Hand-over after the visit to a builder of machine control panels.

They need a single-phase isolating control transformer with its own fuse block. It feeds contactors, relays and lamps at 120 V from a 240 or 480 V supply, 50 or 60 Hz. At present they mount and wire a transformer and loose fuse holders separately, which costs them time and panel space. They would take 20,000 a year.

What they asked for:
- Load: 380 VA continuous. Output within 10% of 120 V from no load to full load, at nominal supply.
- It ships set for 480 V. An electrician must be able to reset it to 240 V at the panel without moving the field wires, and whatever that takes must travel with the unit.
- A fuse in each supply line (Class CC, 10.3 x 38.1 mm) and one in the output (plain midget, same size). A plain fuse must not complete a supply line.
- Four screw terminals. Their drivers are set to 1.36 N m.
- Mounting: existing back plates, vertical, with holes for M6 or 1/4 inch screws at 111 x 89 mm.
- Room: 150 mm along the 111 mm pitch, 135 mm along the 89 mm pitch, 185 mm out from the plate. Fuses and settings are reached from the front, with the supply off.
- Mass: 7.5 kg at most, because one fitter holds it against the plate. He will lift it by whatever sticks out, so that must carry the unit's weight.
- Surroundings: a closed, earthed cabinet at up to 40 °C, with some oil mist and morning condensation. Windings no hotter than 105 °C.
- Insulation test: 2,000 V AC for one minute between supply side, output side and core.

Price: our works cost has to stay under US$60, or they keep buying the separate pieces.

---

**What the panel asks of the transformer**

The load is 380 VA, which gives 380/120 = 3.17 A out. With two 240 V primaries, each carries about 380/480 = 0.79 A: in series on 480 V, in parallel on 240 V. Neither setting leaves copper idle.

The mechanical loads are the 1.36 N m on each terminal screw and the unit's own weight hung from the fuse block. At 6.6 kg that is 65 N.

**Where the fuse block can go**

The transformer alone takes 133 x 118 mm of plate and stands 117.5 mm out. The block needs 47 mm of height. On either side it would make the unit 180 mm wide against 150, or 165 mm against 135. In front of the core the total is 164.5 mm against 185, and everything faces the electrician. So the block sits on the core's front yoke.

**The hole pattern picks the core**

An EI 133 core has corner holes 111 mm apart, the same as the back plate. Four bent feet of 3 mm steel can therefore stand straight under the core rivets. Their slots, 8 x 17 mm, lie 19.5 mm out from the 50 mm stack, which gives the 89 mm pitch. On a vertical plate the weight acts about 65 mm out and pulls two feet with 65 x 65/89 = 47 N. Over a 16.5 mm lever that is about 14 MPa at the root of each foot.

A toroid would be lighter, but its 985 turns must be wound through the hole and it needs a frame to reach the plate's holes. The cost target speaks against it. EI laminations are also scrapless, as the windows of two E's yield two I's.

The tongue is 44.4 mm wide. With 96% iron in the stack, 240 V on 390 turns at 50 Hz gives 0.615/(4.44 x 50 x 0.00213) = 1.30 T. The same turns on a 40 mm stack would run at 1.63 T, where the magnetising current climbs steeply.

**Fitting 985 turns in the window**

The secondary lies between the two primaries, so that both couple closely to it. Each winding has five layers on 56 mm: 78 turns a layer of 0.63 mm wire, or 41 of 1.25 mm. Both run near 2.5 A/mm². The whole build is 16.5 mm and leaves 3.9 mm to the outer leg.

The secondary has 205 turns: 240 x 205/390 = 126 V unloaded. Hot, the series primaries lose about 2.4% (14.5 Ω x 0.79 A) and the secondary another 2.4% (0.97 Ω x 3.17 A). That leaves 120 V at 380 VA.

Polyester film 0.5 mm thick parts the windings. A 3 mm tape margin at each end makes the surface path between primary and secondary 3 + 0.5 + 3 = 6.5 mm.

**Keeping mist out without a box of resin**

A varnished coil stays open to condensation. Potting the whole transformer in a box takes about 450 cm³ more resin than two covers do, some 0.8 kg, which uses up nearly all the mass allowance and costs money. So I leave the core open to the air and close only the coil ends, with two moulded covers of glass-filled PBT. Ribs on the covers enter the core windows and are sealed there. Filled epoxy is poured through an opening in the rear cover and crosses through the windows, past 2.2 mm gaps beside the ribs. It ends 12 mm above the coil. A vent in the front cover lets the air out and is then plugged.

**Joining the coil to the block**

Soldering six winding ends inside the block would be slow handwork. Instead, a moulded base on the core holds six bought connectors that cut through the enamel. Brass tabs, 2.8 x 0.8 mm, plug into them when the block is pushed on. The base is anchored by a tongue that runs 41.5 mm between core and bobbin, and by fins that dip into the resin and part the leads. Smooth fins would hold by the resin's grip alone, so each of the two outer fins has a 4 mm eye that the resin fills. With the unit held level by the block, its weight acts 52.5 mm behind the core's front face: 65 x 52.5/51 = 67 N can fall on one eye. That shears the 3.5 mm of fin below it at 67/(2 x 3.5 x 1.7), about 6 MPa.

Two latches in the housing hold the block. Each springs 0.8 mm over a ramped barb. Over a free length of 14.3 mm the strain is 1.5 x 2 x 0.8/14.3² = 1.2%, so the housing is glass-filled PA6, which tolerates that. When the unit hangs from the block, each barb takes 32.5 N. With the housing pushed to one side, the worse barb overlaps by 0.4 mm over 6.8 mm, or 12 MPa. Held level by the block, the unit also pries at the latches, as its weight acts 65 mm from the base's top edge, where the housing bears: 65 x 65/57 = 74 N can fall on one barb, or 27 MPa. A barb half as wide would bear 54 MPa. The bar of the latch that hooks under the barb spans 7.1 mm and is 2.2 mm high and 2 mm thick; taken as freely supported, it bends at 74 x 7.1/8/1.61 = 41 MPa.

**Refusing the wrong fuse**

A Class CC fuse has a 6.4 mm tip. In each supply bay, two shoulders leave a 7.2 mm slot for it. From the shoulders to two ribs at the rear is 36.5 mm. The fuse without its tip is 35.5 mm long and drops in; a plain fuse is 38.1 mm and lands on the plastic. A light stainless spring, seated in an insulated socket, steers the right fuse forward so that its tip finds the slot.

The clips are 0.8 mm phosphor bronze, soldered to their brass strips so that no contact pressure passes through plastic. The output clips have ears that stop the ends of their fuse.

**Changing the supply setting**

A switch for two windings would be one more bought mechanism. Four spring contacts in a row and two flat brass jumpers do the same. One jumper across the middle pair gives 480 V; one across each outer pair gives 240 V. The spare stands in a slot at the front of the housing. The 240 V setting also needs 4 A supply fuses in place of the 2 A ones, and a small hook lifts the jumpers. Two 4 A fuses and a hook go in a bag tied to each unit. The model does not show the bag or what is in it.

**Terminals that do not lean on plastic**

Tightened to 1.36 N m, an M4 screw pulls about 1.36/(0.2 x 0.004) = 1,700 N. That is 211 MPa in its 3.2 mm neck. With the twist from about half the torque it comes to some 280 MPa, so the bought screw needs a yield point above that. The force closes through wire clamp, brass strip and square nut; the plastic pocket only keeps the nut from turning.

**How it is made at 20,000 a year**

This volume pays for progressive dies and injection moulds. Laminations, feet, strips and springs are stamped, and bronze is bent to a radius of two thicknesses. The plastic pieces have thin walls and draft, and the housing is shaped for a straight pull, with its latch windows shut off between the halves. Two short side cores form the eyes in the base's fins. Core rivets are cold headed. Screws with captive clamps, nuts, small rivets, wire connectors and fuses are bought.

**Order of assembly**

1. Wind the coil, taping the margins before each winding.
2. Lace the laminations through it, add the feet and set the four rivets.
3. Push in the base, lay the leads and press the connectors over them.
4. Seal on the covers, pour the resin and plug the vent.
5. Build the block: springs on strips, nuts and then strips on the carrier plate, plate into housing, end springs in.
6. Push the block on until it latches. Fit screws, jumpers, labels and fuses, then test. Tie on the bag with the 4 A fuses and the hook.

**Check against the brief**

- Load and output: 126 V unloaded and about 120 V hot at 380 VA, by calculation. Voltage met; whether it carries the load continuously rests on the temperature test.
- Resetting to 240 V: the unit ships with the middle pair joined, for 480 V, and no field wire moves. The spare jumper travels in the housing. The two 4 A supply fuses and the hook are to travel in the bag tied to the unit, which isn't in the model yet; met only once the parts list has them.
- Fuses: the bays reject a plain fuse lying flat. One forced in at a tilt should stay about 1.7 mm off the rear clip; to be tested.
- Terminal torque: to be tested.
- Mounting: slots at 111 x 89 mm. Met.
- Room: 133.2 x 118 x 164.5 mm. Met.
- Mass: 6.6 kg, estimated. Met.
- Lifting by the block: up to 27 MPa on one barb and 41 MPa in the bar that hooks under it, with the base locked into the resin by two eyes; to be tested. A unit must pass the lifting test before release.
- 105 °C in a 40 °C cabinet: losses are about 34 W, estimated; to be tested.
- Mist and condensation: the coil is sealed, the contacts stand open to both, with only their tin plating as protection; to be tested.
- 2,000 V: to be tested.
- US$60: not costed; the works cost must be added up from quotes before release. Scrapless laminations, covers rather than a full box, and plug-on leads serve it. The two 4 A fuses and the hook in the bag add their price to the works cost.

Trade-offs I accept: the potted coil cannot be repaired. The two output conductors come within about 4 mm of each other inside the block.

Still open: the fuse clips reach an estimated 500 MPa as a cap passes, which is high for bronze. Either a temper is found that yields above this and still takes the bends, or the leaves must be made thinner or longer. Their grip after repeated fuse changes is then to be measured.

design.py (build123d, millimetres) builds the pieces and their assembly, and ends with product, the parts list, where each made piece names the folder of its shop programs. Its other words: bodies: what moves as one, the first standing still; joins: how the copies of a body hold; joints: a tree, each at 0 in the pose drawn; holds_by: the pair that keeps a setting, or hand, or load; followers: pushed along until they touch; order: each copy with the way it comes from, and how far; show: about six seconds of the product at work; stands: false if it is held, hung or bolted down; mounted: what a wall, door or bench holds; comes_out: pulls right out; pushed: stays until it is moved on; bends: pressed aside as the other moves; part_of: the larger machine; in_place: wound, tied or threaded where it sits; yearly: how many are made in a year; spec: the ratings, loads, sizes and flows of such a product; tools: tool points with their payload; harnesses: wires and cables with their ends, holds and runs, cut to length. Part 1 of 2:

FILE: design.py
"""Encapsulated control transformer, 380 VA, 240/480 V to 120 V, with a three-pole fuse block."""
from math import cos, radians, sin, tan

from build123d import *


DRAFT, PLAY, SLACK, TIGHT = 0.5, 0.2, 0.3, 0.08
SIDES = (-1, 1)

# Core: scrapless EI 133; yokes, outer legs and windows are one LEG wide
LEG, STACK, CORE_LIFT = 22.2, 50, 6.5
SHEET = 0.5
PACKET = 5 * SHEET  # laced five sheets at a time
PACKETS = round(STACK / PACKET)
CORE_Z, CORE_TOP = CORE_LIFT + 2.5 * LEG, CORE_LIFT + 5 * LEG
BOLT_X, BOLT_Z = 2.5 * LEG, 2 * LEG
BOLT_HOLE = 6.4

# Brackets, slotted for M6 or 1/4 inch panel screws, and their semi-tubular rivets
BRACKET_W, BRACKET_T, BRACKET_H, BRACKET_R = 19, 3, 116, 2
FOOT_L, SLOT_AT, SLOT_L, SLOT_W = 34, 19.5, 17, 8
GRIP = STACK + 2 * BRACKET_T
SHANK_D, HEAD_D, HEAD_H, HEAD_RIM, ROLL_D = 6, 10, 2.2, 0.6, 9
HOLLOW_D = 4
HOLLOW_DEPTH = 2

# Coil: the secondary lies between the two primaries
BOBBIN_H, FLANGE_T, TUBE_W, TUBE_L, TUBE_R, LEAD_GAP = 66, 2, 48, 58, 2, 44
MARGIN, FILM_H = 3, BOBBIN_H - 2 * FLANGE_T
WINDING_H = FILM_H - 2 * MARGIN
LAYERS = {"Inner primary": 3.9, "Inner barrier": 0.5, "Secondary": 7.2, "Outer barrier": 0.5, "Outer primary": 3.9, "Coil wrap": 0.5}
MARGINS = {"Inner primary": "Inner margin", "Secondary": "Middle margin", "Outer primary": "Outer margin"}  # tape at both ends
BUILD = sum(LAYERS.values())
VA, PRIMARY_V, SECONDARY_V = 380, 240, 120
# Five layers each, of 78 and 41 turns (0.70 and 1.35 over the enamel), with 0.05 film between them
PRIMARY_TURNS, PRIMARY_WIRE, SECONDARY_TURNS, SECONDARY_WIRE = 390, 0.63, 205, 1.25  # 126 V unloaded, 120 V hot at full load
WIRES, SLEEVE_ROOM = dict(zip(MARGINS, (PRIMARY_WIRE, SECONDARY_WIRE, PRIMARY_WIRE))), 0.8

# Covers, vent plug and resin
COVER_W, COVER_D, COVER_LOW, COVER_TOP, COVER_DRAFT = 88, 31, 25, 110, 2
COVER_H = COVER_TOP - COVER_LOW
COVER_CHAMFER, COVER_R, LIP_W, LIP_H, LIP_T = 17, 2, 1.5, 5, 1.2
COVER_WALL, SPIGOT_L = 1.5, 5
MOUTH_W, MOUTH_D = 52, 14.5
VENT_AT, PLUG_D, PLUG_H, PLUG_RIM = 22.5, 10.5, 1.6, 0.8
STEM_D, STEM_BORE, STEM_L, STEM_TAPER = 5, 2.4, 5, 5
RESIN_TOP = 107

# Fuse block housing; its heights count from the top of the core
BLOCK_W, BLOCK_Y, BLOCK_H, WALL, EDGE_R, NOSE_R = 59, (-32.5, 44), 47, 2, 1, 1.5
PITCH = 13
POLE_X = [PITCH * k for k in (-1.5, -0.5, 0.5, 1.5)]  # terminals H1 X1 X2 H4, contacts A B C D
OUTER_X, INNER_X, PARTITION_X = POLE_X[::3], POLE_X[1:3], (-PITCH, 0, PITCH)
FUSE_X = (*OUTER_X, 0)
STEP_Y, STEP_Z, STALL_W = 28.5, 30, 10.6
CEILING, FLOOR, NOTCH_Y = 21, 24.5, (-4, 8.5)
BAY_Y, BAY_W, MID_BAY_W, WAIST_Y, WAIST_W = (-17.4, 26), 15.6, 19, (-6, 12.5), 12.6
SHOULDER_Y, TIP_SLOT_W = -14.5, 7.2  # only the reduced tip of a Class CC fuse passes the shoulders
BACKSTOP_X, BACKSTOP_Y, BACKSTOP_Z, BACKSTOP_T = 3.5, 22, 43, 1.6  # these ribs keep a plain fuse off the rear clip
SOCKET_Z = (22.6, 31.5)  # the end spring's seat between the ribs
RING_D, RING_BORE, RING_H = 8, 5, 4.7  # a ring in each bay stops the fuse just past its seat
JUMPER_Y, TROUGH_W, TROUGH_L = -22.8, 46, 5
RECESS_W, RECESS_Y, RECESS_Z, SPARE_Y, SPARE_SINK = 25.5, -27, 37.5, -29.3, 3
DIMPLE_X, DIMPLE_D, DIMPLE_DEPTH = 24.5, 2, 1
CHAMBER_W, CHAMBER_L, PARTITION_T, THIN_WALL = 9.3, 9, 1.4, 1.2
LATCH_Y, LATCH_Z, WINDOW_W = 2.2, 2.2, (7.1, 11.4)
SLIT_AT, SLIT_H, SLIT_W = 10.5, 16.5, (4.2, 1.6)
BARB, RAMP_H, LEDGE = 0.8, 2.5, 0.6

# Base and carrier plate
INSET = WALL + 0.3
BASE_W, BASE_H, PLATE_T = BLOCK_W - 2 * INSET, 12.5, 2
PLATE_Y, PLATE_TOP = (BLOCK_Y[0] + INSET, BLOCK_Y[1] - INSET), BASE_H + PLATE_T
CHANNEL_W, CHANNEL_Z, RELIEF_W, RELIEF_X = 3.6, 2.8, 2.2, (-24, -15, 0, 15, 24)
FIN_T, FIN_X, FIN_Y, FIN_DIP = 2.2, (*RELIEF_X, -7.25, 7.25), 36, 21
EYE_D, EYE_X, EYE_AT = 4, RELIEF_X[::4], (30.5, -15.5)  # only the outer fins, which part no leads, have eyes
TONGUE_W, TONGUE_T, TONGUE_L = 30, 2.2, 64
PEG_D, PEG_TAPER, PEDESTAL_W, PEDESTAL_END, PEDESTAL_WALL = 4, 3, 10, 3.3, 1.3
ANVIL_L, NOTCH_W = 1.2, 2.6
BEAM_T, BEAM_L, KEEPER_H = 1, 44, 4.5

# Brass strips with 2.8 x 0.8 tabs (IEC 61210), their rivets and the wire connectors
STRIP_T, STRIP_W, STRIP_R, CORNER_R = 0.8, 6, 0.8, 0.6
DECK = CEILING - STRIP_T
RIVET_D, RIVET_HOLE, RIVET_HEAD, RETURN_RIVET_Y = 2, 2.1, (3.5, 1.2, 0.1), 28
BLADE_W, BLADE_REACH, BLADE_SHIFT, BLADE_END, BLADE_LEAD = 2.8, 4.5, 4, 7.5, 0.6
CONNECTOR_W, CONNECTOR_L, CONNECTOR_H, CONNECTOR_SEAT, WIRE_Z = 4, 3.4, 9.5, 2.9, 5
FORK_T, FORK_H, FORK_LEAD, BITE = 0.4, 3.4, 0.8, 0.7  # a fork's slot is BITE times the wire

# Field terminals: screws with captive wire clamps in DIN 562 square nuts, set back for 12.7 of creepage
SCREW_Y, SCREW_D, SCREW_HOLE, PAD, PAD_L = 34.6, 4, 4.3, 9, 8
SCREW_L, SCREW_PITCH, SCREW_HEAD, SCREW_CROSS = 8, 0.7, (8, 3.1, 1.4), (4.2, 1, 4)
NECK_D, NECK_L, SCREW_TURNS, NUT_W, NUT_T = 3.2, 1.3, 15, 7, 2.2
WASHER_W, WASHER_T, WASHER_RIB = 9.6, 1, (0.7, 0.5)

# Fuses: Class CC and midget, 10.3 x 38.1
FUSE_D, FUSE_L, FUSE_BODY_D, CAP_L, TIP_D, TIP_L, FUSE_Z = 10.3, 38.1, 9.9, 9.5, 6.4, 2.6, 34.5
CLIP_Y = (-9.7, 16.5)
PRIMARY_FUSE_Y = SHOULDER_Y + PLAY - TIP_L + FUSE_L / 2

# Bronze springs. A path lists (flat, turn in degrees, inside radius) from the rivet outward
SPRING_T, SPRING_R, CLIP_L, CONTACT_W = 0.8, 1.6, 6.5, 6
CLIP_PRELOAD, CONTACT_PRELOAD = 2.6, 2  # degrees that the leaves are bent further than they sit
WRAP, FLARE, LAND, LIP = 14, 35, 0.9, 1.8
CONTACT_FOOT, CONTACT_LEAN, CONTACT_LIP = 1.9, 14.5, 1.5
EAR_AT, EAR_LOW, EAR_NECK, EAR_TOP, EAR_TIP, EAR_X = 6.5, 6.5, 10, 18.5, 1, (1.2, 5.2)
JUMPER_T, JUMPER_W, HOOK_D, HOOK_AT = 1, PITCH + CONTACT_W, 1.2, 2.1  # two holes take a pulling hook
JUMPER_H, BRIDGE_H, CRUSH = 14, 6, 0.1

# Stainless end spring: its toe bears on the socket's front wall and its knee on the bay's rear wall
LEAF_T, LEAF_W, LEAF_LEAN, LEAF_R, LEAF_TURN, LEAF_LIP, LEAF_PRELOAD = 0.3, 5, 32, 10, 57, 4, 4
TOE_LEAN, KNEE_R, TANG_W, TANG_AT = 25, 2, 5.9, (0.5, 2.5)  # two tangs bite into the ribs


def sind(angle):
    return sin(radians(angle))


def cosd(angle):
    return cos(radians(angle))


OUTSIDE_R = SPRING_R + SPRING_T
CLIP_HALF = FUSE_D / 2 * cosd(WRAP) - LAND * sind(WRAP) - OUTSIDE_R * (1 - cosd(WRAP))
CLIP_LEG = FUSE_Z - CEILING - OUTSIDE_R - (FUSE_D / 2 + OUTSIDE_R) * sind(WRAP) - LAND * cosd(WRAP)
CLIP_PATH = [(CLIP_HALF - SPRING_R, 90, SPRING_R), (CLIP_LEG, -WRAP, SPRING_R), (LAND, 2 * WRAP, FUSE_D / 2),
             (LAND, -WRAP - FLARE, SPRING_R), (LIP, 0, 0)]
CONTACT_LEG = (CONTACT_FOOT + SPRING_R * cosd(CONTACT_LEAN) - OUTSIDE_R * (1 - cosd(CONTACT_LEAN)) - JUMPER_T / 2) / sind(CONTACT_LEAN)
CONTACT_PATH = [(CONTACT_FOOT, 90 + CONTACT_LEAN, SPRING_R), (CONTACT_LEG, -CONTACT_LEAN - FLARE, SPRING_R), (CONTACT_LIP, 0, 0)]
TOE_Y, KNEE_Y, CROWN_Y = BACKSTOP_Y + THIN_WALL, BAY_Y[1] - PLAY - LEAF_T, PRIMARY_FUSE_Y + FUSE_L / 2
TOE_L = (KNEE_Y - TOE_Y - KNEE_R * (1 - cosd(TOE_LEAN))) / sind(TOE_LEAN)
LEAF_LEG = (KNEE_Y - CROWN_Y - (KNEE_R + LEAF_R + LEAF_T) * (1 - cosd(LEAF_LEAN))) / sind(LEAF_LEAN)
LEAF_PATH = [(TOE_L, TOE_LEAN + LEAF_LEAN, KNEE_R), (LEAF_LEG, -LEAF_TURN, LEAF_R), (LEAF_LIP, 0, 0)]
EAR_ROOT = CLIP_HALF - SPRING_R
EAR_PATH = [(EAR_AT - SPRING_R, 90, SPRING_R), (EAR_ROOT - EAR_X[0], 0, 0)]
BLADE_PATH = [(BLADE_REACH - STRIP_R - STRIP_T / 2, -90, STRIP_R), (DECK - STRIP_R - BLADE_END, 0, 0)]
BRACKET_PATH = [(FOOT_L - BRACKET_T - BRACKET_R, 90, BRACKET_R), (BRACKET_H - BRACKET_T - BRACKET_R, 0, 0)]

# Circuit: H1 - fuse F1 - A, H4 - fuse F2 - D; primaries A to C and B to D; secondary XF to X2; XF - fuse F3 - X1.
# A jumper across B-C gives 480 V; jumpers across A-B and C-D give 240 V. The core is earthed through the feet.
# Both primaries are wound the same way round, starting at A and B.
# Each winding end: its winding, and the place of its connector
LEADS = {"A": ("Inner primary", POLE_X[0], CLIP_Y[0] + BLADE_REACH),
         "B": ("Outer primary", POLE_X[1] - BLADE_SHIFT, JUMPER_Y - BLADE_REACH),
         "C": ("Inner primary", POLE_X[2] + BLADE_SHIFT, JUMPER_Y - BLADE_REACH),
         "D": ("Outer primary", POLE_X[3], CLIP_Y[0] + BLADE_REACH),
         "XF": ("Secondary", -BLADE_SHIFT, CLIP_Y[0] + BLADE_REACH),
         "X2": ("Secondary", BLADE_SHIFT, RETURN_RIVET_Y - BLADE_REACH)}
LEAD_L = {"A": (56, 8.3), "B": (82, 8.3), "C": (78, 8.3), "D": (60, 8.3), "XF": (56, 8), "X2": (29, 7)}  # sleeved, bare
RISE_Y, CUFF_AT = 31.5, 12
CONNECTORS = [(x, y) for _, x, y in LEADS.values()]
CLIP_RIVETS, CONTACT_RIVETS = [(x, y) for y in CLIP_Y for x in FUSE_X], [(x, JUMPER_Y) for x in POLE_X]
RETURN_RIVET = (POLE_X[2], RETURN_RIVET_Y)

# Labels: width, height, and the height of the middle
LABEL_T, LABEL_R, SIDE_LABEL_Y = 0.1, 3, -21.7
RATING_LABEL, WIRING_LABEL = (56, 33, 17.5), (18, 28, 32)
TERMINAL_LABEL = (54, 14, 11)

BLOCK, COIL, HALF_TURN = Pos(0, 0, CORE_TOP), Pos(0, 0, CORE_Z), Rot(0, 0, 180)
FRONT_COVER = Pos(0, -STACK / 2, COVER_LOW + COVER_H / 2) * Rot(90, 0, 0)
VENT = Pos(0, COVER_H / 2 - VENT_AT * tan(radians(COVER_DRAFT)), VENT_AT) * Rot(-90, 0, 0)
PLUG = FRONT_COVER * VENT * Rot(COVER_DRAFT, 0, 0)


def about(middle, length):
    return middle - length / 2, middle + length / 2


def drafted(width, ys, z0, z1, xs=(0,)):
    """Blocks at each x, full size at z0 and drafted toward z1: ribs when added, pockets when subtracted."""
    with BuildPart() as blocks:
        for x in xs:
            with BuildSketch(Plane((x, sum(ys) / 2, z0), x_dir=(1, 0, 0), z_dir=(0, 0, z1 - z0))):
                Rectangle(width, ys[1] - ys[0])
            extrude(amount=abs(z1 - z0), taper=DRAFT)
    return blocks.part


def cut(shape):
    add(shape, mode=Mode.SUBTRACT)


def bent(path, thickness, width, plane):
    """A strip that lies on the plane's x axis and follows a path of flats and bends."""
    with BuildPart() as strip:
        with BuildSketch(plane):
            with BuildLine():
                at, way = Vector(0, thickness), Vector(1, 0)
                for flat, turn, radius in path:
                    edge = Line(at, at + way * flat)
                    if turn:
                        edge = JernArc(edge @ 1, way, radius + thickness * (turn < 0), turn)
                    at, way = edge @ 1, edge % 1
                offset(amount=thickness, side=Side.RIGHT)
            make_face()
        extrude(amount=width / 2, both=True)
    return strip.part


FORWARD = Plane((0, 0, 0), x_dir=(0, -1, 0), z_dir=(-1, 0, 0))


def make_e_packet():
    with BuildPart() as packet:
        with BuildSketch():
            with Locations((0, -LEG / 2)):
                Rectangle(6 * LEG, 4 * LEG)
            with GridLocations(3 * LEG, 0, 2, 1):
                Rectangle(LEG, 3 * LEG, mode=Mode.SUBTRACT)
            with Locations(*[(s * BOLT_X, -BOLT_Z) for s in SIDES]):
                Circle(BOLT_HOLE / 2, mode=Mode.SUBTRACT)
        extrude(amount=PACKET / 2, both=True)
    return packet.part


def make_i_packet():
    with BuildPart() as packet:
        with BuildSketch(), Locations((0, BOLT_Z)):
            Rectangle(6 * LEG, LEG)
            with GridLocations(2 * BOLT_X, 0, 2, 1):
                Circle(BOLT_HOLE / 2, mode=Mode.SUBTRACT)
        extrude(amount=PACKET / 2, both=True)
    return packet.part


def make_bracket():
    with BuildPart() as bracket:
        add(bent(BRACKET_PATH, BRACKET_T, BRACKET_W, Plane.YZ.shift_origin((0, -FOOT_L, 0))))
        with BuildSketch(), Locations((0, -SLOT_AT)):
            SlotOverall(SLOT_L, SLOT_W, rotation=90)
        with BuildSketch(Plane.XZ), Locations(*[(0, CORE_Z + s * BOLT_Z) for s in SIDES]):
            Circle(BOLT_HOLE / 2)
        extrude(amount=BRACKET_T, mode=Mode.SUBTRACT)
    return bracket.part


def mushroom(head_d, head_h, rim, shank_d, length):
    """A domed head on z = 0 with its shank below."""
    with BuildPart() as pin:
        with BuildSketch(Plane.XZ):
            with BuildLine():
                Polyline((0, head_h), (0, -length), (shank_d / 2, -length), (shank_d / 2, 0), (head_d / 2, 0), (head_d / 2, rim))
                TangentArc((0, head_h), (head_d / 2, rim), tangent=(1, 0))
            make_face()
        revolve(axis=Axis.Z)
    return pin.part


def make_core_rivet():
    roll = (ROLL_D - HOLLOW_D) / 4
    with BuildPart() as rivet:
        with Locations((0, 0, -GRIP)):
            Torus(HOLLOW_D / 2 + roll, roll)
        split(bisect_by=Plane.XY.offset(-GRIP), keep=Keep.BOTTOM)
        add(mushroom(HEAD_D, HEAD_H, HEAD_RIM, SHANK_D, GRIP))
        with BuildSketch(Plane.XY.offset(-GRIP)):
            Circle(HOLLOW_D / 2)
        extrude(amount=HOLLOW_DEPTH, mode=Mode.SUBTRACT)
    return rivet.part


def bobbin_bore(end):
    """Half of the bore: EI 133 bobbin, 0.4 over tongue and stack at its waist, with grooves for the base's tongue."""
    ease = 2 * PLAY + BOBBIN_H * tan(radians(DRAFT))
    with BuildPart() as bore:
        add(drafted(2 * LEG + ease, about(0, STACK + ease), end * BOBBIN_H / 2, 0))
        add(drafted(TONGUE_W + ease, about(0, STACK + 2 * TONGUE_T + ease), end * BOBBIN_H / 2, 0))
    return bore.part


def make_bobbin():
    with BuildPart() as bobbin:
        with BuildSketch(Plane.XZ):
            Rectangle(TUBE_W, BOBBIN_H - FLANGE_T)
        extrude(amount=TUBE_L / 2, both=True, taper=DRAFT)
        fillet([e for e in bobbin.edges().filter_by(Axis.Z) if abs(e.center().Y) > TUBE_R], TUBE_R)
        with BuildPart() as flange:
            with BuildSketch(Plane.XY.offset(-BOBBIN_H / 2)):
                RectangleRounded(TUBE_W + 2 * BUILD, TUBE_L + 2 * BUILD, TUBE_R + BUILD)
            extrude(amount=FLANGE_T)
            with BuildSketch(Plane.XZ), Locations((0, (FLANGE_T - BOBBIN_H) / 2)):
                Rectangle(2 * TUBE_W, FLANGE_T)
            extrude(amount=TUBE_L, taper=DRAFT, mode=Mode.INTERSECT)
            mirror(about=Plane.XZ)
        mirror(flange.part, Plane.XY)
        with BuildSketch(Plane.XZ.offset(-TUBE_L / 2 - BUILD)), Locations((0, BOBBIN_H / 2)):  # way out for the leads
            Rectangle(LEAD_GAP, 3 * FLANGE_T)
        extrude(amount=BUILD, taper=DRAFT, mode=Mode.SUBTRACT)
        cut([bobbin_bore(end) for end in SIDES])
    return bobbin.part


def beneath(layer):
    """The build between the bobbin and a layer of the coil."""
    return sum(list(LAYERS.values())[:list(LAYERS).index(layer)])


def band(inner, outer, height):
    """What is wound on the bobbin between two builds."""
    with BuildPart() as ring:
        with BuildSketch(Plane.XY.offset(-height / 2)):
            RectangleRounded(TUBE_W + 2 * outer, TUBE_L + 2 * outer, TUBE_R + outer)
            RectangleRounded(TUBE_W + 2 * inner, TUBE_L + 2 * inner, TUBE_R + inner, mode=Mode.SUBTRACT)
        extrude(amount=height)
    return ring.part


def make_layer(layer):
    return band(beneath(layer), beneath(layer) + LAYERS[layer], WINDING_H if layer in MARGINS else FILM_H)


def lead_y(winding):
    """Where a winding's two ends leave it."""
    return TUBE_L / 2 + beneath(winding) + LAYERS[winding] / 2


def make_margin(winding):
    """Tape that fills the room between a winding's end turns and the flange; it is wound over the sleeves of the leads."""
    with BuildPart() as margin:
        add(band(beneath(winding), beneath(winding) + LAYERS[winding], MARGIN))
        with Locations(*[(x, lead_y(winding)) for name, x, _ in LEADS.values() if name == winding]):
            Hole(WIRES[winding] / 2 + SLEEVE_ROOM)
    return margin.part


def cover_form(inset):
    """The outside of a cover, or with the wall as inset its room; it lies on the core at z = 0."""
    with BuildPart() as form:
        with BuildSketch():
            Rectangle(COVER_W - 2 * inset, COVER_H - 2 * inset)
        extrude(amount=COVER_D - inset, taper=COVER_DRAFT)
        chamfer(form.edges().group_by(Axis.Z)[-1].filter_by(Axis.Y), COVER_CHAMFER - inset * tan(radians(22.5)))
        fillet(form.edges().filter_by_position(Axis.Z, LIP_T, COVER_D + 1), COVER_R - inset)
    return form.part


def spigots(play):
    """Two ribs that enter the core's windows: they locate a cover and are sealed to the outer legs."""
    middle = CORE_Z - COVER_LOW - COVER_H / 2
    width = COVER_WALL + PLAY - play
    return drafted(width, about(middle, 3 * LEG - 2 * play), 0, -SPIGOT_L, [s * (2 * LEG - play - width / 2) for s in SIDES])


def cover():
    with BuildPart() as shell:
        with BuildSketch():
            RectangleRounded(COVER_W + 2 * LIP_W, COVER_H + 2 * LIP_H, COVER_R)
        extrude(amount=LIP_T, taper=COVER_DRAFT)
        add(cover_form(0))
        fillet(shell.faces().filter_by(Plane.XY).sort_by(Axis.Z)[1].inner_wires()[0].edges(), COVER_R - COVER_WALL)
        cut(cover_form(COVER_WALL))
        add(spigots(PLAY))
    return shell.part


def make_front_cover():
    with BuildPart() as front:
        add(cover())
        with Locations(VENT):
            Cylinder((STEM_D + PLAY) / 2, 4 * COVER_WALL, mode=Mode.SUBTRACT)
    return front.part


def cover_mouth():
    """The opening in the rear cover that takes the base's fins, the leads and the resin."""
    return drafted(MOUTH_W, about(COVER_H / 2, 3 * LIP_H), 0, MOUTH_D)


def make_rear_cover():
    with BuildPart() as rear:
        add(cover())
        cut(cover_mouth())
    return rear.part


def make_vent_plug():
    with BuildPart() as plug:
        add(mushroom(PLUG_D, PLUG_H, PLUG_RIM, STEM_D, COVER_WALL))
        extrude(plug.faces().sort_by(Axis.Z)[0], amount=STEM_L - COVER_WALL, taper=STEM_TAPER)
        with BuildSketch():
            Circle(STEM_BORE / 2)
        extrude(amount=-STEM_L, mode=Mode.SUBTRACT)
    return plug.part


def window_width(z):
    """The width of a latch's V-shaped window at a height."""
    return WINDOW_W[0] + (WINDOW_W[1] - WINDOW_W[0]) * (z - LATCH_Z) / (FLOOR - LATCH_Z)


def catches():
    """Two ramped barbs that stand in the latch windows, with slack so that the latches always close."""
    z0, z1 = LATCH_Z + SLACK, BASE_H
    root, crest = BASE_W / 2, BLOCK_W / 2 - WALL + BARB
    with BuildPart() as barbs:
        with BuildSketch(Plane.XZ.offset(-LATCH_Y)):
            Polygon((root - BARB, z0), (crest, z0), (crest, z1 - RAMP_H), (root, z1), (root - BARB, z1), align=None)
            mirror(about=Plane.YZ)
        extrude(amount=WINDOW_W[1], both=True)
        with BuildPart(mode=Mode.INTERSECT):
            for z in (z0, z1):
                with BuildSketch(Plane.XY.offset(z)), Locations((0, LATCH_Y)):
                    Rectangle(2 * (crest - (z1 - z) * tan(radians(DRAFT))), window_width(z) - 2 * PLAY)
            loft(ruled=True)
    return barbs.part


def channel(winding, x, y):
    """A lead's channel and its connector's pocket. The wire lies over an anvil, in a V notch at each side, and is trimmed beyond them."""
    seat, half = WIRE_Z - WIRES[winding] / 2, WIRES[winding] / 2 + SLACK
    with BuildPart() as room:
        add(drafted(CHANNEL_W, (PLATE_Y[0] + WALL, STEP_Y), BASE_H, CHANNEL_Z, [x]))
        cut(drafted(2 * CHANNEL_W, about(y, CONNECTOR_L + 2 * PARTITION_T), CHANNEL_Z, BASE_H, [x]))
        with BuildSketch(Plane.XY.offset(CHANNEL_Z)), Locations((x, y)):
            Rectangle(CONNECTOR_W - TIGHT, CONNECTOR_L - TIGHT)
        extrude(amount=CONNECTOR_SEAT)
        add(drafted(CONNECTOR_W + PLAY, about(y, CONNECTOR_L + PLAY), BASE_H, CHANNEL_Z + CONNECTOR_SEAT, [x]))
        cut(drafted(2 * CHANNEL_W, about(y, ANVIL_L), CHANNEL_Z, seat, [x]))
        with BuildSketch(Plane.XZ.offset(-y)), Locations((x, 0)):
            Polygon((-half, seat), (half, seat), (NOTCH_W / 2, BASE_H), (-NOTCH_W / 2, BASE_H), align=None)
        extrude(amount=CONNECTOR_L, both=True)
    return room.part


def base_channels():
    return [channel(*end) for end in LEADS.values()]


def make_base():
    tongue_y = about(STACK / 2 + TONGUE_T / 2, TONGUE_T)
    with BuildPart() as base:
        add(drafted(BASE_W, (PLATE_Y[0], tongue_y[1] + PLAY), BASE_H, 0))
        add(drafted(FIN_T, (STACK / 2, PLATE_Y[1]), BASE_H, 0, FIN_X))  # fins part the leads
        add(drafted(FIN_T, (STACK / 2, FIN_Y), BASE_H, -FIN_DIP, FIN_X))  # and dip into the resin
        with Locations(*[(x, *EYE_AT) for x in EYE_X]):  # which fills these eyes and locks the base
            Cylinder(EYE_D / 2, 2 * FIN_T, rotation=(0, 90, 0), mode=Mode.SUBTRACT)
        add(drafted(TONGUE_W, tongue_y, 0, -TONGUE_L))
        cut(base_channels())
        cut(drafted(RELIEF_W, (PLATE_Y[0] + WALL, STACK / 2 - PLAY), 0, BASE_H - WALL, RELIEF_X))
        add(catches())
        with BuildSketch(Plane.XY.offset(BASE_H)), Locations((0, LATCH_Y)):  # locates the carrier plate
            Circle(PEG_D / 2)
        extrude(amount=PLATE_T, taper=PEG_TAPER)
    return base.part


def make_potting():
    with BuildPart() as resin:
        with Locations(FRONT_COVER, HALF_TURN * FRONT_COVER):
            add(cover_form(COVER_WALL))
        with Locations(COIL), GridLocations(3 * LEG, 0, 2, 1):
            Box(LEG, STACK, BOBBIN_H - FLANGE_T)
        split(bisect_by=Plane.XY.offset(RESIN_TOP), keep=Keep.BOTTOM)
        with BuildSketch(Plane.XY.offset(CORE_Z)):
            RectangleRounded(TUBE_W + 2 * BUILD, TUBE_L + 2 * BUILD, TUBE_R + BUILD)
        extrude(amount=(BOBBIN_H - FLANGE_T) / 2, both=True, mode=Mode.SUBTRACT)
        for piece in (*map(bobbin_bore, SIDES), make_bobbin()):
            cut(COIL * piece)
        with Locations(FRONT_COVER, HALF_TURN * FRONT_COVER):
            cut(spigots(-PLAY))
        with Locations(BLOCK * Pos(0, STACK / 2)):  # films of resin along the core are left out
            Box(BASE_W, TONGUE_T, 2 * TONGUE_L, mode=Mode.SUBTRACT)
        cut([BLOCK * make_base(), PLUG * make_vent_plug()])
    return resin.part


def pedestals(inset, top):
    """One raised seat for each conductor, for a long creepage path; with an inset its hollow, which ends before the nut."""
    rear = RETURN_RIVET_Y if inset else SCREW_Y + PEDESTAL_W / 2 - PEDESTAL_END
    rows = [(OUTER_X, JUMPER_Y, CLIP_Y[0]), (INNER_X, JUMPER_Y, JUMPER_Y), *[([0], y, y) for y in CLIP_Y],
            (OUTER_X, CLIP_Y[1], rear), (INNER_X, RETURN_RIVET_Y, rear)]
    end = PEDESTAL_END - inset
    return [drafted(PEDESTAL_W - 2 * inset, (y0 - end, y1 + end), BASE_H, top, xs) for xs, y0, y1 in rows]


def make_carrier_plate():
    with BuildPart() as plate:
        add(drafted(BASE_W, PLATE_Y, BASE_H, PLATE_TOP))
        add(pedestals(0, DECK))
        cut(pedestals(PEDESTAL_WALL, DECK - PLATE_T))
        # ribs dip into channels B and C, and part the primary connectors from the secondary ones
        add(drafted(PARTITION_T, (BAY_Y[0], BACKSTOP_Y), BASE_H, BASE_H - KEEPER_H, [LEADS[net][1] for net in "BC"]))
        # barbs that snap into the latch windows; a slot behind each leaves it on a beam that springs inward
        with BuildSketch(Plane.XZ.offset(-LATCH_Y)):
            root, crest = BASE_W / 2 - PLAY, BLOCK_W / 2 - WALL + LEDGE
            Polygon((root, BASE_H), (crest, BASE_H), (crest, BASE_H + BARB), (root, PLATE_TOP), align=None)
            mirror(about=Plane.YZ)
        extrude(amount=(window_width(BASE_H) - PLAY) / 2 + LEDGE, both=True)
        with BuildSketch(Plane.XY.offset(BASE_H)):
            with Locations(*[(s * (BASE_W / 2 - 1.5 * BEAM_T), LATCH_Y) for s in SIDES]):
                SlotOverall(BEAM_L, BEAM_T, rotation=90)
            with Locations(*CLIP_RIVETS, RETURN_RIVET):
                Circle((RIVET_D + PLAY) / 2)
            with Locations(*CONTACT_RIVETS):  # the heads locate the links
                Circle((RIVET_HEAD[0] + PLAY) / 2)
            with Locations(*CONNECTORS):
                Rectangle(BLADE_W + 2 * PLAY, STRIP_T + 2 * PLAY)
            with Locations((0, LATCH_Y)):
                Circle((PEG_D + PLAY) / 2)
        extrude(amount=DECK - BASE_H, mode=Mode.SUBTRACT)
        # pockets for the nuts, and blind holes for the screws' tips
        cut(drafted(NUT_W + PLAY, about(SCREW_Y, NUT_W + PLAY), DECK, DECK - NUT_T, POLE_X))
        for x in POLE_X:
            with BuildSketch(Plane((x, SCREW_Y, DECK), z_dir=(0, 0, -1))):
                Circle(SCREW_D / 2 + SLACK)
            extrude(amount=DECK - BASE_H - THIN_WALL, taper=DRAFT, mode=Mode.SUBTRACT)
    return plate.part


def side_openings(y, zs, widths):
    """A tapered opening through both side walls, from its narrow to its wide end."""
    with BuildPart() as openings:
        for z, width, depth in zip(zs, widths, (WALL + 0.5, WALL + 1)):
            with BuildSketch(Plane.XY.offset(z)), Locations((BLOCK_W / 2, y)):
                Rectangle(2 * depth, width)
        loft(ruled=True)
        mirror(about=Plane.YZ)
    return openings.part


def housing_underside():
    """The rooms that open downward: skirt, contact chambers and latch slits."""
    front, back = about(JUMPER_Y, CHAMBER_L)
    corner_w = BASE_W / 2 - PITCH - PARTITION_T / 2
    corner_x = [s * (BASE_W - corner_w) / 2 for s in SIDES]
    chamber_x = [s * (PARTITION_T + CHAMBER_W) / 2 for s in SIDES]
    bay_wall = (MID_BAY_W / 2 + OUTER_X[1] - BAY_W / 2) / 2
    roof = BLOCK_H - BRIDGE_H - WALL
    with BuildPart() as rooms:
        add(drafted(BLOCK_W - 2 * WALL, (BLOCK_Y[0] + WALL, BLOCK_Y[1] - WALL), 0, CEILING))
        # walls down to the carrier plate; they shut the secondary's conductors off from the primary's all round
        for width, ys, xs in ((PITCH - STALL_W, (BAY_Y[1], BLOCK_Y[1]), [0]),
                              (PITCH - STALL_W, (BACKSTOP_Y, BLOCK_Y[1]), PARTITION_X[::2]),
                              (PITCH - bay_wall, (BACKSTOP_Y, BACKSTOP_Y + PARTITION_T), [s * (PITCH + bay_wall) / 2 for s in SIDES]),
                              (PARTITION_T, (back, BACKSTOP_Y + PARTITION_T), [s * bay_wall for s in SIDES]),
                              (2 * PITCH, (back, back + PARTITION_T), [0]),
                              (PARTITION_T, (BLOCK_Y[0], back + PARTITION_T), PARTITION_X)):
            cut(drafted(width, ys, CEILING, PLATE_TOP, xs))
        add(drafted(RIVET_HEAD[0] + 2 * SLACK, about(RETURN_RIVET_Y, STRIP_W), CEILING, CEILING + RIVET_HEAD[1] + SLACK, RETURN_RIVET[:1]))
        add(drafted(CHAMBER_W, (front, back), CEILING, roof, chamber_x))  # their outer walls hold links B and C down
        cut(drafted(RECESS_W, (BLOCK_Y[0], RECESS_Y + THIN_WALL), BLOCK_H, RECESS_Z - THIN_WALL))
        add(drafted(corner_w, (PLATE_Y[0], back), CEILING, BLOCK_H - WALL, corner_x))
        cut(drafted(TROUGH_W + 2 * WALL, (RECESS_Y, 0), BLOCK_H, roof))
        add(drafted(2 * PITCH - PARTITION_T, (PLATE_Y[0], front - THIN_WALL), CEILING, RECESS_Z - SPARE_SINK - THIN_WALL)
            - drafted(PARTITION_T + 2 * PLAY, (BLOCK_Y[0], front), BLOCK_H, 0))
        add([side_openings(LATCH_Y + s * SLIT_AT, (SLIT_H, 0), SLIT_W[::-1]) for s in SIDES])
    return rooms.part


def make_housing():
    behind, lean = BLOCK_Y[1] + WALL, tan(radians(DRAFT))
    with BuildPart() as housing:
        with BuildSketch(), Locations((0, sum(BLOCK_Y) / 2)):
            RectangleRounded(BLOCK_W, BLOCK_Y[1] - BLOCK_Y[0], EDGE_R)
        extrude(amount=BLOCK_H, taper=DRAFT)
        # the step down to the terminal stalls; the front edge and the noses of the stalls' walls are rounded
        with BuildSketch(Plane.YZ) as side:
            Polygon((BLOCK_Y[0], 0), (BLOCK_Y[1], 0), (BLOCK_Y[1] - STEP_Z * lean, STEP_Z), (STEP_Y + (BLOCK_H - STEP_Z) * lean, STEP_Z),
                    (STEP_Y, BLOCK_H), (BLOCK_Y[0] + BLOCK_H * lean, BLOCK_H), align=None)
            fillet(side.vertices().sort_by(Axis.X)[1::3], NOSE_R)
        extrude(amount=BLOCK_W, both=True, mode=Mode.INTERSECT)
        # finger notch across the bays, and the stalls
        cut(drafted(2 * BLOCK_W, NOTCH_Y, BLOCK_H, FLOOR))
        fillet(housing.edges(Select.LAST).filter_by(Axis.X).group_by(Axis.Z)[-1], EDGE_R)
        cut(drafted(STALL_W + PLAY, (STEP_Y, behind), BLOCK_H, CEILING, POLE_X))
        # fuse bays, open below where the clips come through
        cut(drafted(MID_BAY_W, BAY_Y, BLOCK_H, FLOOR))
        cut(drafted(WAIST_W, (SHOULDER_Y, BAY_Y[1]), BLOCK_H, FLOOR, OUTER_X))
        cut(drafted(TIP_SLOT_W, BAY_Y, BLOCK_H, FLOOR, OUTER_X))
        for width, front, rear, xs in ((MID_BAY_W, *BAY_Y, [0]), (BAY_W, SHOULDER_Y, BACKSTOP_Y, OUTER_X)):
            cut(drafted(width, (front, WAIST_Y[0]), BLOCK_H, CEILING, xs))
            cut(drafted(width, (WAIST_Y[1], rear), BLOCK_H, CEILING, xs))
        # backstop ribs, and between them a socket that insulates the end spring
        cut(drafted(BAY_W, (WAIST_Y[1], BAY_Y[1]), BLOCK_H, SOCKET_Z[0], OUTER_X))
        add(drafted(BACKSTOP_T, (BACKSTOP_Y, BAY_Y[1] + EDGE_R), SOCKET_Z[0], BACKSTOP_Z, [x + s * BACKSTOP_X for x in OUTER_X for s in SIDES]))
        add(drafted(2 * BACKSTOP_X, (BACKSTOP_Y, TOE_Y), *SOCKET_Z, OUTER_X))
        for x in FUSE_X:
            with BuildSketch(Plane((x, sum(NOTCH_Y) / 2, FLOOR))):
                Circle(RING_D / 2)
            extrude(amount=RING_H, taper=DRAFT)
            with BuildSketch(Plane((x, sum(NOTCH_Y) / 2, FLOOR + RING_H), z_dir=(0, 0, -1))):
                Circle(RING_BORE / 2)
            extrude(amount=RING_H, taper=DRAFT, mode=Mode.SUBTRACT)
        # jumper trough, with a slot over each contact
        trough_z = BLOCK_H - BRIDGE_H
        cut(drafted(TROUGH_W, about(JUMPER_Y, TROUGH_L), BLOCK_H, trough_z))
        cut(drafted(CONTACT_W + 2 * PLAY, about(JUMPER_Y, JUMPER_T + 2 * PLAY), trough_z, trough_z - WALL, POLE_X))
        # recess, with a slot whose two crush ribs, drawn uncrushed, grip the spare jumper
        seat_z = RECESS_Z - SPARE_SINK
        cut(drafted(RECESS_W, (BLOCK_Y[0] - WALL, RECESS_Y), BLOCK_H, RECESS_Z))
        with BuildSketch(Plane.XY.offset(seat_z)), Locations((0, SPARE_Y)):
            Rectangle(JUMPER_W + 2 * SLACK, JUMPER_T + 2 * SLACK)
            with GridLocations(0, JUMPER_T + 2 * (EDGE_R - CRUSH), 1, 2):
                RegularPolygon(EDGE_R, 4, mode=Mode.SUBTRACT)
        extrude(amount=SPARE_SINK, mode=Mode.SUBTRACT)
        with BuildSketch(Plane.XY.offset(seat_z)), Locations((0, SPARE_Y)):
            with GridLocations(PITCH, 0, 2, 1):
                Rectangle(CONTACT_W + 2 * SLACK, JUMPER_T + 2 * SLACK)
        extrude(amount=-THIN_WALL, mode=Mode.SUBTRACT)
        with Locations(*[(s * DIMPLE_X, SPARE_Y, BLOCK_H) for s in SIDES]):
            Hole(DIMPLE_D / 2, DIMPLE_DEPTH)
        # latch windows, with ledges for the carrier plate's barbs
        ledge_z = BASE_H - SLACK
        cut(side_openings(LATCH_Y, (LATCH_Z, ledge_z), (WINDOW_W[0], window_width(ledge_z))))
        cut(side_openings(LATCH_Y, (ledge_z, FLOOR), (window_width(BASE_H) + 2 * LEDGE, WINDOW_W[1])))
        cut(housing_underside())
    return housing.part


def oblong(x0, y0, x1, y1):
    return [(x0, y0), (x1, y0), (x1, y1), (x0, y1)]


# Strips: outline, rivet holes, and the point from which a blade runs forward
EDGE, TO_CLIP, TO_RIVET, LINK_L = STRIP_W / 2, CLIP_Y[1] - SCREW_Y, RETURN_RIVET_Y - SCREW_Y, CLIP_Y[0] - JUMPER_Y
LINK_SIDE, TO_MIDDLE, JOG = BLADE_SHIFT + BLADE_W / 2, PITCH / 2, (-8.6, -10.6)
STRIPS = {
    "Line terminal": (oblong(-PAD / 2, TO_CLIP - EDGE, PAD / 2, PAD_L / 2), [(0, TO_CLIP)], None),
    "Load terminal": ([*oblong(-PAD / 2, -PAD_L / 2, PAD / 2, PAD_L / 2)[1:], (-PAD / 2, JOG[0]), (TO_MIDDLE - EDGE, TO_CLIP + EDGE / 2),
                       *oblong(TO_MIDDLE - EDGE, TO_CLIP - EDGE, TO_MIDDLE + EDGE, TO_CLIP + EDGE)[:3],
                       (JOG[1] - TO_CLIP, TO_CLIP + EDGE), (EDGE, JOG[1]), (EDGE, -PAD_L / 2)],
                      [(TO_MIDDLE, TO_CLIP)], None),
    "Return terminal": (oblong(-PAD / 2, TO_RIVET - EDGE, PAD / 2, PAD_L / 2), [(0, TO_RIVET)], (BLADE_SHIFT - TO_MIDDLE, TO_RIVET)),
    "Outer link": (oblong(-EDGE, -EDGE, EDGE, LINK_L + EDGE), [(0, 0), (0, LINK_L)], (0, 0)),
    "Left link": (oblong(-LINK_SIDE, -EDGE, EDGE, EDGE), [(0, 0)], (-BLADE_SHIFT, 0)),
    "Right link": (oblong(-EDGE, -EDGE, LINK_SIDE, EDGE), [(0, 0)], (BLADE_SHIFT, 0)),
}


def make_strip(name):
    outline, holes, blade = STRIPS[name]
    with BuildPart() as strip:
        with BuildSketch() as flat:
            Polygon(*outline, align=None)
            fillet(flat.vertices(), CORNER_R)
        extrude(amount=STRIP_T)
        if blade:
            add(Pos(*blade) * bent(BLADE_PATH, STRIP_T, BLADE_W, FORWARD))
            chamfer(strip.edges().group_by(Axis.Z)[0].filter_by(Axis.Y), BLADE_LEAD)
        if "terminal" in name:
            Hole(SCREW_HOLE / 2)
        with Locations(*holes):
            Hole(RIVET_HOLE / 2)
    return strip.part


def two_leaves(path, width):
    with BuildPart() as clip:
        add(bent(path, SPRING_T, width, Plane.XZ))
        mirror(about=Plane.YZ)
        Hole(RIVET_HOLE / 2, 2 * SPRING_T)
    return clip.part


def make_jumper_contact():
    """The leaves close on a jumper's leg, with about 10 N each."""
    return two_leaves(CONTACT_PATH, CONTACT_W)


def make_fuse_clip():
    """Holder 10x38: the leaves close on a 10.3 cap, with 12 to 18 N each."""
    return two_leaves(CLIP_PATH, CLIP_L)


TANGS = [(TANG_AT[0], -LEAF_W / 2), (TANG_AT[1], -TANG_W / 2), (TANG_AT[1], TANG_W / 2), (TANG_AT[0], LEAF_W / 2)]


def make_end_spring():
    """It steers a Class CC fuse forward, tip between the shoulders, before the clips grip. It touches no conductor but that fuse."""
    with BuildPart() as leaf:
        with BuildSketch():
            Polygon(*TANGS, align=None)
        extrude(amount=LEAF_T)
        add(bent(LEAF_PATH, LEAF_T, LEAF_W, Plane.XZ))
    return leaf.part


EAR = [(EAR_X[0], EAR_NECK), (EAR_ROOT, EAR_NECK), (EAR_ROOT, FUSE_Z - CEILING), (EAR_X[1], EAR_TOP - EAR_TIP),
       (EAR_X[1] - EAR_TIP, EAR_TOP), (EAR_X[0], FUSE_Z - CEILING + EAR_TIP)]


def make_stop_clip():
    """A clip with two ears that stop the end of the secondary fuse."""
    leg = Plane((CLIP_HALF + SPRING_T, 0, (EAR_LOW + EAR_NECK) / 2), x_dir=(0, 1, 0), z_dir=(0, 0, 1))
    with BuildPart() as clip:
        add(bent(EAR_PATH, SPRING_T, EAR_NECK - EAR_LOW, leg))
        with BuildSketch(Plane.XZ.offset(-EAR_AT)):
            Polygon(*EAR, align=None)
        extrude(amount=-SPRING_T)
        mirror(about=Plane.YZ)
        add(make_fuse_clip())
    return clip.part


JUMPER = [(s * x, y) for s in SIDES for x, y in
          [(JUMPER_W / 2, 0), (JUMPER_W / 2, -JUMPER_H), (JUMPER_W / 2 - CONTACT_W, -JUMPER_H), (JUMPER_W / 2 - CONTACT_W, -BRIDGE_H)][::-s]]


def make_jumper():
    with BuildPart() as jumper:
        with BuildSketch() as flat:
            Polygon(*JUMPER, align=None)
            tips, _, shoulders = flat.vertices().group_by(Axis.Y)
            fillet(tips + shoulders, EDGE_R)
            with Locations(*[(x, -HOOK_AT) for x in INNER_X]):
                Circle(HOOK_D / 2, mode=Mode.SUBTRACT)
        extrude(amount=JUMPER_T / 2, both=True)
    return jumper.part


def make_clamp_washer():
    """Captive on the screw's neck; a rib along each side keeps the wire in."""
    with BuildPart() as washer:
        with BuildSketch():
            RectangleRounded(WASHER_W, PAD_L, CORNER_R)
            Circle((NECK_D + SLACK) / 2, mode=Mode.SUBTRACT)
        extrude(amount=WASHER_RIB[1] + WASHER_T)
        Box(WASHER_W - 2 * WASHER_RIB[0], PAD_L, 2 * WASHER_RIB[1], mode=Mode.SUBTRACT)
    return washer.part


def make_label(size):
    with BuildPart() as label:
        with BuildSketch():
            RectangleRounded(*size[:2], LABEL_R)
        extrude(amount=LABEL_T)
    return label.part


def make_connector(wire):
    """Insulation-displacement terminal: two forks straddle the anvil and bite the wire; flared, sprung jaws take a 2.8 x 0.8 tab."""
    slot = BITE * wire / 2
    with BuildPart() as connector:
        with BuildSketch():
            Rectangle(CONNECTOR_W, CONNECTOR_L)
        extrude(amount=CONNECTOR_H)
        Box(CONNECTOR_W, CONNECTOR_L - 2 * FORK_T, 2 * FORK_H, mode=Mode.SUBTRACT)
        with BuildSketch(Plane.XZ):
            Polygon((0, 0), (slot + FORK_LEAD, 0), (slot, FORK_LEAD), (slot, FORK_H), (0, FORK_H), align=None)
            mirror(about=Plane.YZ)
        extrude(amount=CONNECTOR_L, both=True, mode=Mode.SUBTRACT)
        with BuildSketch(Plane.XY.offset(BLADE_END - BLADE_LEAD - CHANNEL_Z)):
            Rectangle(CONNECTOR_W, STRIP_T - TIGHT)
        extrude(amount=CONNECTOR_H, mode=Mode.SUBTRACT)
        chamfer(connector.edges().group_by(Axis.Z)[-1].filter_by(Axis.X).sort_by(Axis.Y)[1:3], FORK_LEAD)
    return connector.part


def make_fuse(tip):
    with BuildPart() as fuse:
        with Locations((0, 0, -tip / 2)):
            Cylinder(FUSE_BODY_D / 2, FUSE_L - tip)
        with Locations((0, 0, (CAP_L - FUSE_L) / 2), (0, 0, (FUSE_L - CAP_L) / 2 - tip)):
            Cylinder(FUSE_D / 2, CAP_L)
        Cylinder(TIP_D / 2, FUSE_L)
    return fuse.part


def make_screw():
    with BuildPart() as screw:
        add(mushroom(*SCREW_HEAD, NECK_D, NECK_L))
        with BuildSketch(Plane.XY.offset(-SCREW_L)):
            Circle(SCREW_D / 2)
        extrude(amount=SCREW_L - NECK_L)
        with Locations((0, 0, SCREW_HEAD[1])), PolarLocations(0, 2, angular_range=180):
            Box(*SCREW_CROSS, mode=Mode.SUBTRACT)
    return screw.part


def make_nut():
    with BuildPart() as nut:
        with BuildSketch():
            Rectangle(NUT_W, NUT_W)
            Circle(SCREW_D / 2, mode=Mode.SUBTRACT)
        extrude(amount=NUT_T)
    return nut.part


def make_rivet(grip):
    with BuildPart() as rivet:
        add(mushroom(*RIVET_HEAD, RIVET_D, grip / 2))
        mirror(about=Plane.XY.offset(-grip / 2))
    return rivet.part


def on_wall(x, y, turn, label):
    """The place of a label on a drafted wall of the housing."""
    return BLOCK * Pos(x, y) * Rot(0, 0, turn) * Rot(90 - DRAFT, 0, 0) * Pos(0, label[2])

STRIP_GRIP = PLATE_T + STRIP_T
SPRING_GRIP, CONTACT_GRIP = STRIP_GRIP + SPRING_T, STRIP_T + SPRING_T
IN_SOCKET = Pos(0, TOE_Y, SOCKET_Z[0] + LEAF_T * sind(TOE_LEAN)) * Rot(90 - TOE_LEAN, 0, 90) * Pos(0, 0, -LEAF_T)

if __name__ == "__main__":
    e_packet, i_packet, bracket, core_rivet = make_e_packet(), make_i_packet(), make_bracket(), make_core_rivet()
    fuse_clip, end_spring, stop_clip, contact = make_fuse_clip(), make_end_spring(), make_stop_clip(), make_jumper_contact()
    jumper, washer, screw, rivet, cc_fuse = make_jumper(), make_clamp_washer(), make_screw(), make_rivet(SPRING_GRIP), make_fuse(TIP_L)
    fine_connector, heavy_connector = make_connector(PRIMARY_WIRE), make_connector(SECONDARY_WIRE)
    nut, contact_rivet = make_nut(), make_rivet(CONTACT_GRIP)
    inner_margin, middle_margin, outer_margin = map(make_margin, MARGINS)
    coil_ends = [COIL * Pos(0, 0, s * (WINDING_H + MARGIN) / 2) for s in SIDES]
    strips = {name: make_strip(name) for name in STRIPS}
    upright = Rot(90, 0, 0)
    laced = [COIL * Pos(0, (k + 0.5) * PACKET - STACK / 2) * upright * Rot(0, 0, 180 * k) for k in range(PACKETS)]
    assembly = Compound(children=[
        *[place * e_packet for place in laced],  # E laminations
        *[place * i_packet for place in laced],  # I laminations
        *[Rot(0, 0, a) * Pos(s * BOLT_X, -STACK / 2) * bracket for a in (0, 180) for s in SIDES],  # Bracket
        *[COIL * Pos(s * BOLT_X, GRIP / 2, u * BOLT_Z) * Rot(-90, 0, 0) * core_rivet for s in SIDES for u in SIDES],  # Core rivet
        COIL * make_bobbin(),  # Bobbin-1
        COIL * make_layer("Inner primary"),  # Inner primary-1
        COIL * make_layer("Inner barrier"),  # Inner barrier-1
        COIL * make_layer("Secondary"),  # Secondary-1
        COIL * make_layer("Outer barrier"),  # Outer barrier-1
        COIL * make_layer("Outer primary"),  # Outer primary-1
        COIL * make_layer("Coil wrap"),  # Coil wrap-1
        *[place * inner_margin for place in coil_ends],  # Inner margin
        *[place * middle_margin for place in coil_ends],  # Middle margin
        *[place * outer_margin for place in coil_ends],  # Outer margin
        FRONT_COVER * make_front_cover(),  # Front cover-1
        HALF_TURN * FRONT_COVER * make_rear_cover(),  # Rear cover-1
        PLUG * make_vent_plug(),  # Vent plug-1
        Location() * make_potting(),  # Potting-1
        BLOCK * make_base(),  # Base-1
        *[BLOCK * Pos(x, y, CHANNEL_Z) * fine_connector for x, y in CONNECTORS[:4]],  # Primary connector
        *[BLOCK * Pos(x, y, CHANNEL_Z) * heavy_connector for x, y in CONNECTORS[4:]],  # Secondary connector
        BLOCK * make_carrier_plate(),  # Carrier plate-1
        BLOCK * make_housing(),  # Housing-1
        *[BLOCK * Pos(x, SCREW_Y, DECK) * strips["Line terminal"] for x in OUTER_X],  # Line terminal
        BLOCK * Pos(POLE_X[1], SCREW_Y, DECK) * strips["Load terminal"],  # Load terminal-1
        BLOCK * Pos(POLE_X[2], SCREW_Y, DECK) * strips["Return terminal"],  # Return terminal-1
        *[BLOCK * Pos(x, CLIP_Y[0], DECK) * HALF_TURN * strips["Outer link"] for x in OUTER_X],  # Outer link
        BLOCK * Pos(POLE_X[1], JUMPER_Y, DECK) * strips["Left link"],  # Left link-1
        BLOCK * Pos(POLE_X[2], JUMPER_Y, DECK) * strips["Right link"],  # Right link-1
        BLOCK * Pos(0, CLIP_Y[0], DECK) * HALF_TURN * strips["Right link"],  # Right link-2
        *[BLOCK * Pos(x, y, CEILING) * fuse_clip for y in CLIP_Y for x in OUTER_X],  # Fuse clip
        *[BLOCK * Pos(x, 0) * IN_SOCKET * end_spring for x in OUTER_X],  # End spring
        BLOCK * Pos(0, CLIP_Y[0], CEILING) * HALF_TURN * stop_clip,  # Stop clip-1
        BLOCK * Pos(0, CLIP_Y[1], CEILING) * stop_clip,  # Stop clip-2
        *[BLOCK * Pos(x, JUMPER_Y, CEILING) * Rot(0, 0, 90) * contact for x in POLE_X],  # Jumper contact
        *[BLOCK * Pos(x, y, CEILING + SPRING_T) * rivet for x, y in CLIP_RIVETS],  # Clip rivet
        *[BLOCK * Pos(x, y, CEILING + SPRING_T) * contact_rivet for x, y in CONTACT_RIVETS],  # Contact rivet
        BLOCK * Pos(*RETURN_RIVET, CEILING) * make_rivet(STRIP_GRIP),  # Terminal rivet-1
        *[BLOCK * Pos(x, SCREW_Y, CEILING) * washer for x in POLE_X],  # Clamp washer
        *[BLOCK * Pos(x, SCREW_Y, DECK - NUT_T) * nut for x in POLE_X],  # Terminal nut
        *[BLOCK * Pos(x, SCREW_Y, CEILING + WASHER_RIB[1] + WASHER_T) * screw for x in POLE_X],  # Terminal screw
        BLOCK * Pos(0, JUMPER_Y, BLOCK_H) * upright * jumper,  # Jumper-1
        BLOCK * Pos(0, SPARE_Y, RECESS_Z - SPARE_SINK + BRIDGE_H) * upright * jumper,  # Jumper-2
        *[BLOCK * Pos(x, PRIMARY_FUSE_Y, FUSE_Z) * upright * cc_fuse for x in OUTER_X],  # Primary fuse
        BLOCK * Pos(0, sum(CLIP_Y) / 2, FUSE_Z) * upright * make_fuse(0),  # Secondary fuse-1
        on_wall(0, BLOCK_Y[0], 0, RATING_LABEL) * make_label(RATING_LABEL),  # Rating label-1
        on_wall(-BLOCK_W / 2, SIDE_LABEL_Y, -90, WIRING_LABEL) * make_label(WIRING_LABEL),  # Wiring label-1
        on_wall(0, BLOCK_Y[1], 180, TERMINAL_LABEL) * make_label(TERMINAL_LABEL),  # Rear label-1
    ])


def copies(name, count, first=1, step=1):
    return [f"{name}-{n}" for n in range(first, count + 1, step)]


def made(names, material, finish, **more):
    return {name: {"folder": name.lower().replace(" ", "_"), "material": material, "finish": finish, **more} for name in names}


def put(names, way=(0, 0, 1), travel=40):
    return {"put": names, "from": way, "travel": travel}


def lead(net, winding, x, y):
    """A winding's own wire. It rises deep between the fins in a glass-fibre sleeve, which ends just short of the connector's pocket."""
    wire_z, connector = CORE_TOP + WIRE_Z, CONNECTOR_COPIES[list(LEADS).index(net)]
    rise, bend = [[x, lead_y(winding), CORE_TOP - FIN_DIP], [x, RISE_Y, RESIN_TOP]], [x, RISE_Y, wire_z]
    if net == "X2":  # so short that the resin holds it
        cuff, sleeved, bare = {"at": [x, RISE_Y, CORE_TOP], "along": UP}, rise, [bend]
    else:
        cuff, sleeved, bare = {"by": "glue", "on": "Base-1", "at": [x, y + CUFF_AT, wire_z], "along": FRONT}, [*rise, bend], []
    size, amps = ("AWG16", VA / SECONDARY_V) if winding == "Secondary" else ("AWG22", VA / PRIMARY_V / 2)
    return {"name": f"Lead {net}", "after": "Base-1", "holds": {"cuff": cuff},
            "ends": {"coil": {"on": f"{winding}-1", "by": "lead", "at": [x, lead_y(winding), CORE_Z + WINDING_H / 2], "out": UP},
                     "slot": {"on": connector, "after": connector, "by": "spring", "at": [x, y + CONNECTOR_L / 2, wire_z], "out": BACK}},
            "runs": [{"via": ["coil", LEAD_L[net][0], *sleeved, "cuff"], "cover": "sleeve", "dressed": True},
                     {"via": ["cuff", LEAD_L[net][1], *bare, "slot"], "dressed": True}],
            "wires": [[net, "coil.1", "slot.1", f"{size} enamel brown", round(amps, 2)]]}


def wound(layer):
    """A winding's margins are taped first."""
    tapes = [copies(MARGINS[layer], 2)] if layer in MARGINS else []
    return [{"put": names, "in_place": "wound"} for names in (*tapes, [f"{layer}-1"])]


def conductor(strip):
    """A strip with its springs. A jumper contact is riveted to its loose link, on an anvil bar that passes through between its leaves."""
    steps = [{"put": [strip]}]
    if strip in CONTACT_LINKS:
        n = CONTACT_LINKS.index(strip) + 1
        steps += [put([f"Jumper contact-{n}"]), put([f"Contact rivet-{n}"], DOWN)]
    if strip in SOLDERED:
        steps += [put([SOLDERED[strip]])]
    return {"group": f"{strip} with springs", "steps": steps}


UP, DOWN, FRONT, BACK = (0, 0, 1), (0, 0, -1), (0, -1, 0), (0, 1, 0)
CONNECTOR_COPIES = copies("Primary connector", 4) + copies("Secondary connector", 2)
